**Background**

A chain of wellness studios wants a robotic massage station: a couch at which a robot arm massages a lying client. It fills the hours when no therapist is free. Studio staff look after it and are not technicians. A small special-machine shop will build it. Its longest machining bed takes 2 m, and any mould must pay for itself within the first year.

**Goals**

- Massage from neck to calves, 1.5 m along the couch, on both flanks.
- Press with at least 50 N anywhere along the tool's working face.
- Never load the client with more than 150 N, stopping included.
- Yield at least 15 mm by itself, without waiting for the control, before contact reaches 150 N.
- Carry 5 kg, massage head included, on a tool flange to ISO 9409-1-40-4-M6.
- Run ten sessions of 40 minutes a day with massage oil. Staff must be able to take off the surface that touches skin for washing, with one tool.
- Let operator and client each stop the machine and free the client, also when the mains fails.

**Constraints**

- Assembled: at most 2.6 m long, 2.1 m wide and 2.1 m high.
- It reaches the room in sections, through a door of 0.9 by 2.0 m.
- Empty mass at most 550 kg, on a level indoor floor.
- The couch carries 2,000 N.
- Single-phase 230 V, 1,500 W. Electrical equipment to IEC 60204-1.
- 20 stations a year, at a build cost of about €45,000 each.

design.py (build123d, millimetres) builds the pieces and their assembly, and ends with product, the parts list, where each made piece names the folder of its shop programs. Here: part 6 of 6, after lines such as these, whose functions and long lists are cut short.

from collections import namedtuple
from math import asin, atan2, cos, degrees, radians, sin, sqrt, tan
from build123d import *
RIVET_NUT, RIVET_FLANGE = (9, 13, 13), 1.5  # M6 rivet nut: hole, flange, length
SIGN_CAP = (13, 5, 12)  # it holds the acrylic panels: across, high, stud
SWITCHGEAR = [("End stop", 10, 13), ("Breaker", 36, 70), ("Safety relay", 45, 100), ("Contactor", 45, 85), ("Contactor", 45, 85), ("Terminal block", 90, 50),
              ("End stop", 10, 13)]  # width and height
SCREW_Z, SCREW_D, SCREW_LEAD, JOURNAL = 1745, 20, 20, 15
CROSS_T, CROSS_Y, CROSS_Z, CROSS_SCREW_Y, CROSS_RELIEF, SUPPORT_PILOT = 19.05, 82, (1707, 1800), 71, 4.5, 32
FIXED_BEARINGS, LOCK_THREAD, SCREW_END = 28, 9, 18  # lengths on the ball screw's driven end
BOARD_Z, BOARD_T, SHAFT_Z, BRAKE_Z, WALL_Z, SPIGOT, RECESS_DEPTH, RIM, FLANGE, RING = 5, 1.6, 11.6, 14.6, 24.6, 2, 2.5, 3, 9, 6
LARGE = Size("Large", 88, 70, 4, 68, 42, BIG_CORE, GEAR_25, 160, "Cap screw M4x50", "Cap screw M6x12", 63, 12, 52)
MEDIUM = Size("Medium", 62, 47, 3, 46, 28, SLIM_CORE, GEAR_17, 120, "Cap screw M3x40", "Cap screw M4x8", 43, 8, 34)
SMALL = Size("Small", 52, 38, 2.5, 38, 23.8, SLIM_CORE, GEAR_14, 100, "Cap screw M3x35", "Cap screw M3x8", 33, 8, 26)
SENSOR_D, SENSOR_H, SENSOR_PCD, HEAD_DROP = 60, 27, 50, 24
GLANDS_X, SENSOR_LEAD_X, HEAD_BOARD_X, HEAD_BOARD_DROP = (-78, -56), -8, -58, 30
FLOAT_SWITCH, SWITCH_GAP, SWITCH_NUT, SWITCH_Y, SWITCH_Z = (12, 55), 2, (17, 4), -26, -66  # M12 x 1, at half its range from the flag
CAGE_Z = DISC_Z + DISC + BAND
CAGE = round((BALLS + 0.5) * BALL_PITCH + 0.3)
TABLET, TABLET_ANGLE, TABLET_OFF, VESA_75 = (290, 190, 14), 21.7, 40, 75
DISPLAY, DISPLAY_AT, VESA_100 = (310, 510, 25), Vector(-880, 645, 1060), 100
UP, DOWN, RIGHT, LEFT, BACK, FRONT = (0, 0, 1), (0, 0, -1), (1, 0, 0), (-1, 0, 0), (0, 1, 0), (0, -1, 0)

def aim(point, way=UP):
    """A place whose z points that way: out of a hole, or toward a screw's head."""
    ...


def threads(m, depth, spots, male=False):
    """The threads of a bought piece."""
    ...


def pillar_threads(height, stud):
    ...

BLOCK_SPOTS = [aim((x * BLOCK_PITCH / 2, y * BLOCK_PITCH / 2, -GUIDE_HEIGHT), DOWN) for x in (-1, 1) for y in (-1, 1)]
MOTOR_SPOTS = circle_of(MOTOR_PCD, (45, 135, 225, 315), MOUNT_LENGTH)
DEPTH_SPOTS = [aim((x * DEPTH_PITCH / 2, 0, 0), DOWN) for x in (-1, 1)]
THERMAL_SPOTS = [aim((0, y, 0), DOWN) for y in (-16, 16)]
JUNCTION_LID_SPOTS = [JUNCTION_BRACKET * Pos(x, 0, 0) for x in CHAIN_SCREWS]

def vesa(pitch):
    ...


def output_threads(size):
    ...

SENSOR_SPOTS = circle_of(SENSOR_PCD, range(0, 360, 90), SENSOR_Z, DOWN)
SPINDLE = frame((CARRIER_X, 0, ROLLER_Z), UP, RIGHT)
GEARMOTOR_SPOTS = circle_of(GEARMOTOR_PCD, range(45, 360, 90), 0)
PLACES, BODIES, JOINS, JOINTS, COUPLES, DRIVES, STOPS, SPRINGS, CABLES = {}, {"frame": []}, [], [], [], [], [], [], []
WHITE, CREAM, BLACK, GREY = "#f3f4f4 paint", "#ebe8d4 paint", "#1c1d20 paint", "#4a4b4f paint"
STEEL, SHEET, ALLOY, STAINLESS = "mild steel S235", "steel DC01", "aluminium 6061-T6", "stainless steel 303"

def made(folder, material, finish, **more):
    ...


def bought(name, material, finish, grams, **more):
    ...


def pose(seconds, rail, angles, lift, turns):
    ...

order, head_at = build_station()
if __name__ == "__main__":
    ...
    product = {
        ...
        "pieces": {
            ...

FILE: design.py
            "Flush rivet nut": bought("blind rivet nut M6, countersunk head, for walls to 3.5", "mild steel S235", "zinc steel", 3, threads=threads(6, RIVET_NUT[2] - 4, [aim((0, 0, -4))])),
            "Rivet nut": bought("blind rivet nut M6, flat head, for walls to 3.5", "mild steel S235", "zinc steel", 4, threads=threads(6, RIVET_NUT[2] - 4, [aim((0, 0, -4))])),
            "Earth boss": made("earth_boss", STEEL, BLACK),
            "Base tie": made("base_tie", STEEL, BLACK),
            "Outrigger": made("outrigger", STEEL, BLACK),
            "Edge rail": made("edge_rail", STEEL, BLACK),
            "Shoe": made("shoe", STEEL, BLACK),
            "Middle deck": made("middle_deck", SHEET, WHITE),
            "End deck": made("end_deck", SHEET, WHITE),
            "Skirt": made("skirt", SHEET, WHITE),
            "End skirt": made("end_skirt", SHEET, WHITE),
            "Leg plate": made("leg_plate", STEEL, WHITE),
            "Display leg plate": made("display_leg_plate", STEEL, WHITE),
            "Console leg plate": made("console_leg_plate", STEEL, WHITE),
            "Outer band": made("outer_band", SHEET, WHITE),
            "Console band": made("console_band", SHEET, WHITE),
            "Inner band": made("inner_band", SHEET, WHITE),
            "Leg rib": made("leg_rib", SHEET, WHITE),
            "Foot pad": made("foot_pad", STEEL, WHITE),
            "Display pad": made("display_pad", STEEL, WHITE),
            "Leg flange": made("leg_flange", STEEL, WHITE),
            "Leg web": made("leg_web", SHEET, WHITE),
            "Web nut": {"bought": "CLINCH M5"},
            "Frame dowel": {"bought": "ISO2338 8x20"},
            "Diamond pin": bought("diamond locating pin 8 m6 x 20, hardened and ground, with collar and press shank", "tool steel O1", "steel", 7),
            "Seam washer": bought("heavy washer DIN 7349 M10", "mild steel S235", "zinc steel", 13),
            "Seam spacer": made("seam_spacer", ALLOY, BLACK),
            "Hood flange": made("hood_flange", STEEL, WHITE),

            "Beam pad": made("beam_pad", STEEL, WHITE),
            "Hood rib": made("hood_rib", SHEET, WHITE),
            "Hood web": made("hood_web", SHEET, WHITE),
            "Leg cover": made("leg_cover", "acrylic", "#e6eaf0 plastic"),
            "Hood cover": made("hood_cover", "acrylic", "#e6eaf0 plastic"),
            "Hood plate": made("hood_plate", STEEL, WHITE),
            "Hood soffit": made("hood_soffit", SHEET, WHITE),
            "Hood roof": made("hood_roof", SHEET, WHITE),
            "Sweep": made("sweep", SHEET, WHITE),
            "Mirrored sweep": made("mirrored_sweep", SHEET, WHITE),
            "Hood floor": made("hood_floor", SHEET, WHITE),
            "Recess pad": made("recess_pad", STEEL, "#38393b paint"),
            "Beam": made("beam", STEEL, BLACK),
            "Beam flange": made("beam_flange", STEEL, BLACK),
            "Cable clip": bought("self-adhesive flat cable clamp, 17 x 8", "PA6", "#1c1d20 plastic", 4),
            "Trough foot": made("trough_foot", STEEL, WHITE),
            "Chain trough": made("chain_trough", SHEET, WHITE),
            "Chain bracket": bought("end bracket with strain relief for an energy chain 27 x 15, radius 48, 820 long", "PA6-GF30", "#1c1d20 plastic", 6),
            "Rail bed": made("rail_bed", ALLOY, "aluminium"),
            "Bed shim": bought("laminated peel shim 6.4 x 24, layers of 0.05", "stainless steel 304", "stainless steel", 3),
            "Cross plate": made("cross_plate", ALLOY, "aluminium"),
            "Bulkhead": made("bulkhead", STEEL, BLACK),
            "Light box": made("light_box", SHEET, WHITE),
            "Light standoff": {"bought": "STANDOFF M5x20"},
            "LED bar": bought("LED light bar 24 V 14 W, 1130 long, self-adhesive", "aluminium 6061-T6", "#bfe6ff plastic", 70),
            "Light panel": made("light_panel", "acrylic", "#cfe8fa plastic"),
            "Middle roof": made("middle_roof", "aluminium 5052-H32", WHITE),
            "Middle lip": made("middle_lip", "MDF", WHITE),
            "End lip": made("end_lip", "MDF", WHITE),
            "Soffit strip": made("soffit_strip", "aluminium 5052-H32", WHITE),
            "Short soffit strip": made("short_soffit_strip", "aluminium 5052-H32", WHITE),
            "Strip bearer": made("strip_bearer", ALLOY, "aluminium"),
            "Bearer hanger": made("bearer_hanger", ALLOY, "aluminium"),
            "Guide": bought("profile guide size 15, rail 1600 with two blocks", "steel C45", "steel", 2300),
            "Guide block": bought("profile guide size 15, rail 1600 with two blocks", "steel C45", "steel", 180, threads=threads(4, 7, BLOCK_SPOTS)),
            "Ball screw": bought("ball screw 20 x 20 with flanged nut, ends machined", "steel C45", "steel", 2900, threads=threads(JOURNAL, LOCK_THREAD, [aim((0, 0, -CROSS_T - FIXED_BEARINGS))], male=True)),
            "Screw lock nut": bought("slotted precision lock nut M15 x 1, self-locking", "steel C45", "blackened steel", 17, threads=threads(JOURNAL, 8, [aim((0, 0, FIXED_BEARINGS + 8))])),
            "Ball nut": bought("ball screw 20 x 20 with flanged nut, ends machined", "steel C45", "steel", 350),
            "Nut block": made("nut_block", ALLOY, "aluminium"),
            "Fixed support": bought("motor bracket for 60 mm flange with fixed bearing pair 15", "aluminium 6061-T6", "#1c1d20 paint", 620, threads=threads(5, 12, MOTOR_SPOTS)),
            "Fixed support ring": bought("motor bracket for 60 mm flange with fixed bearing pair 15", "steel C45", "steel", 60),
            "Floating support": bought("flanged floating bearing unit 15", "aluminium 6061-T6", "#1c1d20 paint", 220),
            "Floating support ring": bought("flanged floating bearing unit 15", "steel C45", "steel", 28),
            "Coupling": bought("bellows coupling 12 / 14 with clamp hubs, 5 N m", "aluminium 6061-T6", "aluminium", 75),
            "Rail motor": bought("servo motor 48 V 400 W, 1.27 N m, with brake and safety-rated absolute encoder", "aluminium 6061-T6", "#1c1d20 paint", 1600),
            "Rail motor shaft": bought("servo motor 48 V 400 W, 1.27 N m, with brake and safety-rated absolute encoder", "steel C45", "steel", 105),
            "Rail buffer": bought("rubber buffer 20 x 30 with M6 stud", "rubber NR", "black rubber", 16, threads=threads(6, 8, [Location()], male=True)),
            "Saddle": made("saddle", ALLOY, BLACK),
            "Cheek": made("cheek", ALLOY, "#2b2d33 paint"),
            "Carriage dowel": {"bought": "ISO2338 5x16"},
            "Carriage floor": made("carriage_floor", ALLOY, "#2b2d33 paint"),
            "Carriage cover": made("carriage_cover", "aluminium 5052-H32", WHITE),
            "End bar": made("end_bar", ALLOY, "#2b2d33 paint"),
            "Safety edge": bought("pressure-sensitive safety edge 18 x 25, 300 long, self-adhesive, 24 V, four-wire", "rubber EPDM", "black rubber", 95),
            "Junction box": bought("junction box 48 V 30 A with fused sockets (trunk 16 A, head 3 A), and gigabit Ethernet switch, 5 ports", "aluminium A380", "#8a8d90 paint", 340, threads=threads(3, 8, JUNCTION_LID_SPOTS)),
            "Camera housing": made("camera_housing", "PA12", "#1c1d20 plastic"),
            "Depth camera": bought("stereo depth camera, gigabit Ethernet, 24 V 4 W", "aluminium 6061-T6", "#1c1d20 paint", 75, threads=threads(3, 6, DEPTH_SPOTS)),
            "Thermal camera": bought("infrared camera 160 x 120, Ethernet, 24 V 2 W", "aluminium 6061-T6", "#1c1d20 paint", 70, threads=threads(3, 7, THERMAL_SPOTS)),
            "Arm seat": made("arm_seat", ALLOY, BLACK),
            "Shroud": made("shroud", "PA12", "#1c1d20 plastic"),
            "Large housing": made("large_housing", ALLOY, BLACK),
            "Large stator": bought("frameless motor 68 mm, 48 V, 1.1 N m, 1.7 N m at 7 A", "electrical steel M270-35A", "copper", 270),
            "Large rotor": bought("frameless motor 68 mm, 48 V, 1.1 N m, 1.7 N m at 7 A", "steel C45", "steel", 85),
            "Large shield": made("large_shield", ALLOY, "aluminium"),
            "Large circular spline": bought("strain wave reducer size 25, 160:1, high-torque component set, solid wave generator", "ductile iron", "steel", 190),
            "Large flexspline": bought("strain wave reducer size 25, 160:1, high-torque component set, solid wave generator", "alloy steel 42CrMo4", "steel", 70),
            "Large wave generator": bought("strain wave reducer size 25, 160:1, high-torque component set, solid wave generator", "bearing steel 100Cr6", "steel", 160),
            "Large gear shim": made("large_gear_shim", "brass C260", "brass"),
            "Large gear case": made("large_gear_case", ALLOY, BLACK),
            "Large output bearing outer": bought("sealed crossed roller bearing 16 x 88 x 11 with mounting holes", "bearing steel 100Cr6", "blackened steel", 230),
            "Large output bearing inner": bought("sealed crossed roller bearing 16 x 88 x 11 with mounting holes", "bearing steel 100Cr6", "steel", 245, threads=output_threads(LARGE)),
            "Large flange": made("large_flange", ALLOY, GREY),
            "Medium housing": made("medium_housing", ALLOY, BLACK),
            "Medium stator": bought("frameless motor 46 mm, 48 V, 0.36 N m, 0.6 N m at 2.5 A", "electrical steel M270-35A", "copper", 95),
            "Medium rotor": bought("frameless motor 46 mm, 48 V, 0.36 N m, 0.6 N m at 2.5 A", "steel C45", "steel", 30),
            "Medium shield": made("medium_shield", ALLOY, "aluminium"),
            "Medium circular spline": bought("strain wave reducer size 17, 120:1, high-torque component set, solid wave generator", "ductile iron", "steel", 70),
            "Medium flexspline": bought("strain wave reducer size 17, 120:1, high-torque component set, solid wave generator", "alloy steel 42CrMo4", "steel", 25),
            "Medium wave generator": bought("strain wave reducer size 17, 120:1, high-torque component set, solid wave generator", "bearing steel 100Cr6", "steel", 55),
            "Medium gear shim": made("medium_gear_shim", "brass C260", "brass"),
            "Medium gear case": made("medium_gear_case", ALLOY, BLACK),
            "Medium output bearing outer": bought("sealed crossed roller bearing 10 x 62 x 8 with mounting holes", "bearing steel 100Cr6", "blackened steel", 88),
            "Medium output bearing inner": bought("sealed crossed roller bearing 10 x 62 x 8 with mounting holes", "bearing steel 100Cr6", "steel", 82, threads=output_threads(MEDIUM)),
            "Medium flange": made("medium_flange", ALLOY, GREY),
            "Medium cable tube": made("medium_cable_tube", STAINLESS, "stainless steel"),
            "Small housing": made("small_housing", ALLOY, BLACK),
            "Small stator": bought("frameless motor 38 mm, 48 V, 0.19 N m, 0.38 N m at 2.5 A", "electrical steel M270-35A", "copper", 65),
            "Small rotor": bought("frameless motor 38 mm, 48 V, 0.19 N m, 0.38 N m at 2.5 A", "steel C45", "steel", 18),
            "Small shield": made("small_shield", ALLOY, "aluminium"),
            "Small circular spline": bought("strain wave reducer size 14, 100:1, high-torque component set, solid wave generator", "ductile iron", "steel", 45),
            "Small flexspline": bought("strain wave reducer size 14, 100:1, high-torque component set, solid wave generator", "alloy steel 42CrMo4", "steel", 15),
            "Small wave generator": bought("strain wave reducer size 14, 100:1, high-torque component set, solid wave generator", "bearing steel 100Cr6", "steel", 30),
            "Small gear shim": made("small_gear_shim", "brass C260", "brass"),
            "Small gear case": made("small_gear_case", ALLOY, BLACK),
            "Small output bearing outer": bought("sealed crossed roller bearing 10 x 52 x 8 with mounting holes", "bearing steel 100Cr6", "blackened steel", 72),
            "Small output bearing inner": bought("sealed crossed roller bearing 10 x 52 x 8 with mounting holes", "bearing steel 100Cr6", "steel", 44, threads=output_threads(SMALL)),
            "Small flange": made("small_flange", ALLOY, GREY),
            "Tool flange": made("tool_flange", ALLOY, GREY),
            "Large rotor shaft": made("large_rotor_shaft", "alloy steel 42CrMo4", "steel"),
            "Large cable tube": made("large_cable_tube", STAINLESS, "stainless steel"),
            "Large tube bush": bought("plain bearing bush 16 x 18 x 8, dry running", "sintered bronze", "bronze", 3),
            "Large shaft seal": bought("radial shaft seal 25 x 33 x 4", "rubber NBR", "black rubber", 2),
            "Large V-ring": bought("V-ring axial shaft seal, type A, for a shaft of 16", "rubber NBR", "black rubber", 0.5),
            "Large brake": bought("spring-applied brake 48 V, 1.5 N m", "mild steel S235", "zinc steel", 170),
            "Large brake disc": bought("spring-applied brake 48 V, 1.5 N m", "steel C45", "steel", 33),
            "Large motor encoder ring": bought("encoder ring magnet 30 mm, NdFeB N35, 20 poles on its face, on a steel hub with screening sleeve", "stainless steel 430", "#3a3a3c plastic", 9),
            "Large output encoder ring": bought("encoder ring magnet 21 mm, NdFeB N35, 2 poles on its face", "stainless steel 430", "#3a3a3c plastic", 2.5),
            "Large drive board": made("large_drive_board", "FR4", "green plastic"),
            "Small rotor shaft": made("small_rotor_shaft", "alloy steel 42CrMo4", "steel"),
            "Small cable tube": made("small_cable_tube", STAINLESS, "stainless steel"),
            "Small tube bush": bought("plain bearing bush 10 x 12 x 6, dry running", "sintered bronze", "bronze", 1.5),
            "Small shaft seal": bought("radial shaft seal 15 x 21 x 3", "rubber NBR", "black rubber", 2),
            "Small V-ring": bought("V-ring axial shaft seal, type A, for a shaft of 10", "rubber NBR", "black rubber", 0.5),
            "Small brake": bought("spring-applied brake 48 V, 0.25 N m", "mild steel S235", "zinc steel", 45),
            "Small brake disc": bought("spring-applied brake 48 V, 0.25 N m", "steel C45", "steel", 10),
            "Small motor encoder ring": bought("encoder ring magnet 24 mm, NdFeB N35, 14 poles on its face, on a steel hub with screening sleeve", "stainless steel 430", "#3a3a3c plastic", 5),
            "Small output encoder ring": bought("encoder ring magnet 15 mm, NdFeB N35, 2 poles on its face", "stainless steel 430", "#3a3a3c plastic", 1.7),
            "Small drive board": made("small_drive_board", "FR4", "green plastic"),
            "Wave spring 24": bought("bearing preload wave washer for a bore of 24, 1.6 high when free", "spring steel", "blackened steel", 0.5),
            "Bearing 6802 inner": {"bought": "BEARING 6802"},
            "Bearing 6802 outer": {"bought": "BEARING 6802"},
            "Wave spring 37": bought("bearing preload wave washer for a bore of 37, 1.6 high when free", "spring steel", "blackened steel", 0.5),
            "Bearing 6805 inner": {"bought": "BEARING 6805"},
            "Bearing 6805 outer": {"bought": "BEARING 6805"},
            "Wave spring 32": bought("bearing preload wave washer for a bore of 32, 1.6 high when free", "spring steel", "blackened steel", 0.5),
            "Bearing 6002 inner": {"bought": "BEARING 6002"},
            "Bearing 6002 outer": {"bought": "BEARING 6002"},
            "Joint pillar": bought("hexagon pillar M2.5 x 8, stud 15", "brass C360", "brass", 1.5, threads=pillar_threads(BRAKE_Z - BOARD_Z - BOARD_T, 15)),
            "Dowel": {"bought": "ISO2338 3x8"},
            "Large elbow": made("large_elbow", ALLOY, "aluminium"),
            "Large cap": made("large_cap", "PA12", "#1c1d20 plastic"),
            "Medium elbow": made("medium_elbow", ALLOY, "aluminium"),
            "Medium cap": made("medium_cap", "PA12", "#1c1d20 plastic"),
            "Small elbow": made("small_elbow", ALLOY, "aluminium"),
            "Small cap": made("small_cap", "PA12", "#1c1d20 plastic"),
            "Harness tee": bought("moulded tee with three keyed plugs, 48 V 16 A and CAN pair, fuse contacts for one end socket", "PA6-GF30 V0", "#1c1d20 plastic", 9),
            "Elbow harness tee": bought("moulded tee with three keyed plugs, 48 V 16 A and CAN pair, fuse contacts for one end socket and the top socket", "PA6-GF30 V0", "#1c1d20 plastic", 9),
            "Wrist harness tee": bought("moulded tee with three keyed plugs, 48 V 16 A and CAN pair, fuse contacts for each end socket", "PA6-GF30 V0", "#1c1d20 plastic", 9),
            "Fuse clip": bought("press-in fuse clip for size 2410, silver plated, 10 A", "beryllium copper", "steel", 0.05, flexible=True),
            "Fuse 7 A": bought("quick-acting fuse 2410, 7 A, 125 V DC, breaks 300 A", "ceramic steatite", "#e8e8e4 plastic", 0.1),
            "Fuse 3 A": bought("quick-acting fuse 2410, 3 A, 125 V DC, breaks 300 A", "ceramic steatite", "#e8e8e4 plastic", 0.1),
            "Upper arm root": made("upper_arm_root", ALLOY, BLACK),
            "Upper arm end": made("upper_arm_end", ALLOY, BLACK),
            "Upper arm tube": made("upper_arm_tube", ALLOY, BLACK),
            "Forearm root": made("forearm_root", ALLOY, BLACK),
            "Forearm end": made("forearm_end", ALLOY, BLACK),
            "Forearm tube": made("forearm_tube", ALLOY, BLACK),
            "Upper arm strap": bought("hook-and-loop cable strap 22 wide, for the upper arm", "fabric", "#141416 plastic", 6),
            "Forearm strap": bought("hook-and-loop cable strap 22 wide, for the forearm", "fabric", "#141416 plastic", 6),
            "Wrist strap": bought("hook-and-loop cable strap 22 wide, for the wrist", "fabric", "#141416 plastic", 6),
            "Force sensor": bought("six-axis force sensor 1400 N, 60 N m, 24 V, Ethernet, two-channel limit outputs, ISO 9409-1-40-4-M6", "aluminium 6061-T6", "#1c1d20 paint", 220, threads=threads(4, 10, SENSOR_SPOTS)),
            "Head plate": made("head_plate", ALLOY, "aluminium"),
            "Guide rod": bought("precision shaft 10 h6, hardened, tapped M5", "hardened shaft steel", "steel", 87, threads=threads(5, 12, [aim((0, 0, 0), DOWN)])),
            "Float stop": bought("stop bolt M5 with urethane tip", "steel C45", "blackened steel", 13, threads=threads(5, 10, [Location()], male=True)),
            "Float switch": bought("inductive safety sensor M12 x 1, flush, 24 V, two channels, range 4 on steel, on while damped", "stainless steel 303", "stainless steel", 30, threads=threads(12, FLOAT_SWITCH[1], [Location()], male=True)),
            "Switch nut": bought("thin sensor nut M12 x 1, 17 across flats, with locking serration", "stainless steel 303", "stainless steel", 4, threads=threads(12, SWITCH_NUT[1], [aim((0, 0, SWITCH_NUT[1]))])),
            "Switch holder": made("switch_holder", SHEET, "zinc steel"),
            "Float flag": made("float_flag", STEEL, "zinc steel"),
            "Data connector": bought("round connector M12, 12 poles, with plug", "PA6-GF30", "#1f78d1 plastic", 18, threads=threads(12, 10, [Location()], male=True)),
            "Power connector": bought("round connector M12, 4 poles, 63 V 12 A, with plug", "PA6-GF30", "#1c1d20 plastic", 18, threads=threads(12, 10, [Location()], male=True)),
            "Head pillar": bought("hexagon pillar M2.5 x 30, stud 6", "brass C360", "brass", 4, threads=pillar_threads(HEAD_BOARD_DROP, 6)),
            "Float spring": made("float_spring", "spring steel", "steel"),
            "Carrier": made("carrier", ALLOY, "aluminium"),
            "Ball bushing": bought("linear ball bushing LM10UU", "bearing steel 100Cr6", "steel", 30),
            "Shutter": made("shutter", "PA12", "#1c1d20 plastic"),
            "Rod buffer": bought("urethane buffer washer 10 x 25 x 3, 80 Shore A", "rubber PU", "black rubber", 1.5),
            "Rod washer": bought("shaft end washer 5.3 x 25 x 3", "mild steel S235", "zinc steel", 11),
            "Gearmotor": bought("brushless motor 36 mm, 48 V 60 W, with 14:1 gearhead, 400 rpm", "steel C45", "#55575b paint", 330, threads=threads(3, 7, GEARMOTOR_SPOTS)),
            "Gearmotor shaft": bought("brushless motor 36 mm, 48 V 60 W, with 14:1 gearhead, 400 rpm", "steel C45", "steel", 15),
            "Spindle": made("spindle", STAINLESS, "stainless steel"),
            "Bearing spacer": made("bearing_spacer", STAINLESS, "stainless steel"),
            "Neck": made("neck", STAINLESS, "stainless steel"),
            "Neck seal": bought("radial shaft seal 20 x 32 x 5", "rubber NBR", "black rubber", 4),
            "Drive disc": made("drive_disc", ALLOY, BLACK),
            "Face plate": made("face_plate", "stainless steel 304", "stainless steel"),
            "Drive plate": made("drive_plate", "stainless steel 304", "stainless steel"),
            "Roller core": made("roller_core", ALLOY, "aluminium"),
            "Ball pin": bought("precision shaft 5 h6 x 163, hardened stainless, 54 HRC", "stainless steel 420", "stainless steel", 25),
            "Ball spacer": made("ball_spacer", "acetal (POM)", "#1c1d20 plastic"),
            "Ball bush": made("ball_bush", "acetal (POM)", "#e8e8e4 plastic"),
            "Ball": made("ball", "silicone", "#202023 rubber"),
            "Far disc": made("far_disc", ALLOY, BLACK),
            "Front shell": made("front_shell", "PA12", "#26282b plastic"),
            "Rear shell": made("rear_shell", "PA12", "#26282b plastic"),
            "Couch sill": made("couch_sill", STEEL, GREY),
            "Couch rail": made("couch_rail", STEEL, GREY),
            "Corner post": made("corner_post", STEEL, GREY),
            "Middle post": made("middle_post", STEEL, GREY),
            "Couch tie": made("couch_tie", STEEL, GREY),
            "Side panel": made("side_panel", "plywood", CREAM),
            "Rear panel": made("rear_panel", "plywood", CREAM),
            "Handset panel": made("handset_panel", "plywood", CREAM),
            "Handset dock": made("handset_dock", STEEL, CREAM),
            "Handset connector": bought("round connector M12, 8 poles, with plug", "PA6-GF30", "#1c1d20 plastic", 14, threads=threads(12, 10, [Location()], male=True)),
            "Magnet": {"bought": "MAGNET 15x5"},
            "End wall": made("end_wall", "plywood", CREAM),
            "Service wall": made("service_wall", "plywood", CREAM),
            "Cushion board": made("cushion_board", "plywood", "plywood"),
            "Cushion foam": made("cushion_foam", "foam", "#e8dfb8 foam"),
            "Cushion cover": made("cushion_cover", "leather", "#eeead6 leather"),
            "Tray": made("tray", "aluminium 5052-H32", "aluminium"),
            "Drive supply": bought("power supply 230 V to 48 V 1600 W, with terminal cover", "aluminium 6061-T6", "aluminium", 2000),
            "Control supply": bought("converter 48 V to 24 V 320 W, with terminal cover", "aluminium 6061-T6", "aluminium", 700),
            "Battery backup": bought("uninterruptible supply 48 V 30 A with LiFePO4 battery of 50 Wh, protection, thermistor and mains-fail contact", "aluminium 6061-T6", "aluminium", 1200),
            "Computer": bought("fanless vision and motion computer 24 V 65 W, two CAN channels, gigabit Ethernet, digital inputs and outputs", "aluminium 6061-T6", "aluminium", 1900),
            "Network switch": bought("Ethernet switch 5 ports 24 V 3 W", "aluminium 6061-T6", "aluminium", 250),
            "Rail driver": bought("servo driver 48 V 30 A peak with brake output, safe torque off, and safely limited torque and speed", "aluminium 6061-T6", "aluminium", 350),
            "Regeneration clamp": bought("shunt regulator for 48 V, clamps at 54 V, with 100 W resistor and thermal cut-out", "aluminium 6061-T6", "aluminium", 260),
            "Earth lock washer": bought("serrated lock washer DIN 6798 A M4", "spring steel", "zinc steel", 0.3),
            "Earth lug": bought("crimped ring lug M4 for 1.5 mm2", "copper", "copper", 1),
            "Earth screw M4x10": {"bought": "ISO4762 M4x10"},
            "Light grommet": bought("snap-in cable grommet for a hole of 16 in a wall of 1.5", "rubber EPDM", "black rubber", 0.6),
            "Console grommet": bought("snap-in cable grommet for a hole of 16 in a wall of 4", "rubber EPDM", "black rubber", 0.8),
            "Display grommet": bought("snap-in cable grommet for a hole of 16 in a wall of 3", "rubber EPDM", "black rubber", 0.7),
            "Line grommet": bought("snap-in cable grommet for a hole of 20 in a wall of 3", "rubber EPDM", "black rubber", 1),
            "Hood grommet": bought("snap-in cable grommet for a hole of 40 in a wall of 3", "rubber EPDM", "black rubber", 2),
            "Deck grommet": bought("snap-in cable grommet for a hole of 60 in a wall of 2", "rubber EPDM", "black rubber", 3),
            "DIN rail": bought("top-hat rail 35 x 7.5, EN 60715", "galvanised steel DX51D", "zinc steel", 105),
            "Breaker": bought("finger-safe two-pole breaker with residual current trip, 230 V 10 A", "PA6-GF30 V0", "#b9bbbd plastic", 200),
            "Safety relay": bought("configurable safety relay 24 V: eight two-channel inputs with pulse monitoring, instant and delayed outputs, CAN port", "PA6-GF30 V0", "#d8c81e plastic", 260),
            "Contactor": bought("DC contactor 48 V 32 A, coil 24 V", "PA6-GF30 V0", "#b9bbbd plastic", 420),
            "Terminal block": bought("finger-safe terminal blocks with fuses, 41 A", "PA6-GF30 V0", "#b9bbbd plastic", 160),
            "End stop": bought("end stop for top-hat rail 35", "mild steel S235", "zinc steel", 24, threads=threads(4, 5.5, [aim((0, 0, SWITCHGEAR[0][2]))])),
            "Fan": bought("fan 120 x 120 x 25, 24 V 3 W", "PBT-GF30 V0", "#1c1d20 plastic", 150),
            "Fan guard": bought("wire finger guard for a 120 fan", "mild steel S235", "chrome", 40),
            "Mains inlet": bought("IEC C14 inlet with switch, fuses, filter and rear boot, on its mounting plate, 250 V 10 A", "PA6-GF30 V0", "#1c1d20 plastic", 120),
            "Stop button": bought("emergency stop button 22 mm, two breaking contacts", "PA6-GF30 V0", "#c0281e plastic", 60, threads=threads(22, 12, [Location()], male=True)),
            "Release button": bought("flush push button 22 mm, hold to run, two making contacts", "PA6-GF30 V0", "#1f78d1 plastic", 45, threads=threads(22, 12, [Location()], male=True)),
            "Stop button ring": bought("fixing ring M22 x 1 for a panel button", "PA6-GF30 V0", "#1c1d20 plastic", 3, threads=threads(22, 7, [Location()])),
            "Stop plate": made("stop_plate", SHEET, "#e8c81e paint"),
            "Touch screen": bought("touch screen 13 inch, 24 V 15 W, VESA 75", "aluminium 6061-T6", "#121316 plastic", 950, threads=threads(4, 8, vesa(VESA_75))),
            "Screen foot": made("screen_foot", SHEET, BLACK),
            "Clinch nut": {"bought": "CLINCH M4"},
            "Screen yoke": made("screen_yoke", SHEET, BLACK),
            "Card reader": bought("card reader terminal 24 V 3 W", "ABS", "#121316 plastic", 240),
            "Display arm": made("display_arm", STEEL, BLACK),
            "Display": bought("display 22 inch, 24 V 25 W, VESA 100", "ABS", "#121316 plastic", 3000, threads=threads(4, 8, vesa(VESA_100))),
            "Client stop": bought("handset with emergency stop and hold-to-run release, two contacts each, and coiled lead of 2 m", "ABS", "#26282b plastic", 130),
            "Button screw M3x8": {"bought": "ISO7380 M3x8"},
            "Button screw M3x10": {"bought": "ISO7380 M3x10"},
            "Button screw M4x6": {"bought": "ISO7380 M4x6"},
            "Button screw M4x8": {"bought": "ISO7380 M4x8"},
            "Button screw M4x12": {"bought": "ISO7380 M4x12"},
            "Button screw M4x16": {"bought": "ISO7380 M4x16"},
            "Sign cap M5x12": bought("sign fixing cap 13 x 5 with stud M5 x 12", "stainless steel 303", "stainless steel", 7, threads=threads(5, SIGN_CAP[2], [Location()], male=True)),
            "Button screw M5x16": {"bought": "ISO7380 M5x16"},
            "Button screw M5x25": {"bought": "ISO7380 M5x25", "finish": "stainless steel"},
            "Button screw M6x18": {"bought": "ISO7380 M6x18"},
            "Button screw M6x30": {"bought": "ISO7380 M6x30"},
            "Cap screw M2.5x6": {"bought": "ISO4762 M2.5x6"},
            "Cap screw M2.5x10": {"bought": "ISO4762 M2.5x10"},
            "Cap screw M2.5x12": {"bought": "ISO4762 M2.5x12"},
            "Cap screw M3x8": {"bought": "ISO4762 M3x8"},
            "Cap screw M3x10": {"bought": "ISO4762 M3x10"},
            "Cap screw M3x12": {"bought": "ISO4762 M3x12"},
            "Cap screw M3x35": {"bought": "ISO4762 M3x35"},
            "Cap screw M3x40": {"bought": "ISO4762 M3x40"},
            "Cap screw M4x8": {"bought": "ISO4762 M4x8"},
            "Cap screw M4x10": {"bought": "ISO4762 M4x10"},
            "Cap screw M4x12": {"bought": "ISO4762 M4x12"},
            "Cap screw M4x18": {"bought": "ISO4762 M4x18"},
            "Cap screw M4x20": {"bought": "ISO4762 M4x20"},
            "Cap screw M4x50": {"bought": "ISO4762 M4x50"},
            "Cap screw M5x10": {"bought": "ISO4762 M5x10"},
            "Cap screw M5x16": {"bought": "ISO4762 M5x16"},
            "Cap screw M5x22": {"bought": "ISO4762 M5x22"},
            "Cap screw M6x12": {"bought": "ISO4762 M6x12"},
            "Cap screw M6x16": {"bought": "ISO4762 M6x16"},
            "Cap screw M6x20": {"bought": "ISO4762 M6x20"},
            "Cap screw M6x25": {"bought": "ISO4762 M6x25"},
            "Cap screw M6x60": {"bought": "ISO4762 M6x60"},
            "Cap screw M6x150": {"bought": "ISO4762 M6x150"},
            "Cap screw M8x22": {"bought": "ISO4762 M8x22"},
            "Cap screw M8x25": {"bought": "ISO4762 M8x25"},
            "Cap screw M8x70": {"bought": "ISO4762 M8x70"},
            "Cap screw M10x18": {"bought": "ISO4762 M10x18"},
            "Cap screw M10x30": {"bought": "ISO4762 M10x30"},
            "Set screw M4x5": {"bought": "ISO4026 M4x5"},
            "Set screw M4x6": {"bought": "ISO4026 M4x6"},
            "Set screw M4x12": {"bought": "ISO4026 M4x12"},
            "Sheet screw 2.9x16": {"bought": "TAPPING 2.9x16"},
            "Sheet screw 4.2x9.5": {"bought": "TAPPING 4.2x9.5"},
            "Sheet screw 4.2x13": {"bought": "TAPPING 4.2x13"},
            "Sheet screw 4.2x16": {"bought": "TAPPING 4.2x16"},
            "Sheet screw 4.2x22": {"bought": "TAPPING 4.2x22"},
            "Sheet screw 4.2x38": {"bought": "TAPPING 4.2x38"},
            "Sheet screw 4.8x16": {"bought": "TAPPING 4.8x16"},
            "Sheet screw 4.8x22": {"bought": "TAPPING 4.8x22"},
        },
        "bodies": BODIES,
        "joins": JOINS,
        "joints": JOINTS,
        "stops": STOPS,
        "couples": COUPLES,
        "drives": DRIVES,
        "springs": SPRINGS,
        "tools": [{"on": "Tool flange-1", "at": (head_at * Pos(0, 0, HEAD_DROP)).position, "payload_kg": 5}],
        "cables": CABLES,
        "order": order,
        "carries": [{"on": ["Cushion board-1"], "newtons": 2000}],
        "show": [
            pose(0.8, -150, (16, 18, -22, -44, 7, -60), 0, 0),
            pose(0.8, -250, (49, 29, -12, -43, 41, -135), 10, 1),
            pose(2.0, -750, (49, 29, -12, -43, 41, -135), 10, 6),
            pose(0.6, -600, (65, 25, -6, -22, 56, -153), 10, 8),
            pose(0.8, -480, (55, 17, -12, -54, 30, -46), 0, 9),
            pose(0.7, -380, (49, 29, -16, -55, -2, 46), 10, 11),
            pose(0.5, -300, (40, 17, -16, -50, 0, 30), 0, 12),
            pose(1.2, 0, (0, 0, 0, 0, 0, 0), 0, 12),
        ],
        "spec": {"size": [2330, None, 1853], "grams": 400000, "volts": 230, "watts": 1500,
                 "loads": [{"on": "Roller core-1", "newtons": 150, "way": UP, "at": (head_at * SPINDLE * Pos(0, 0, CAGE_Z + CAGE / 2)).position}]},  # the most that the roller meets while a stop acts
    }
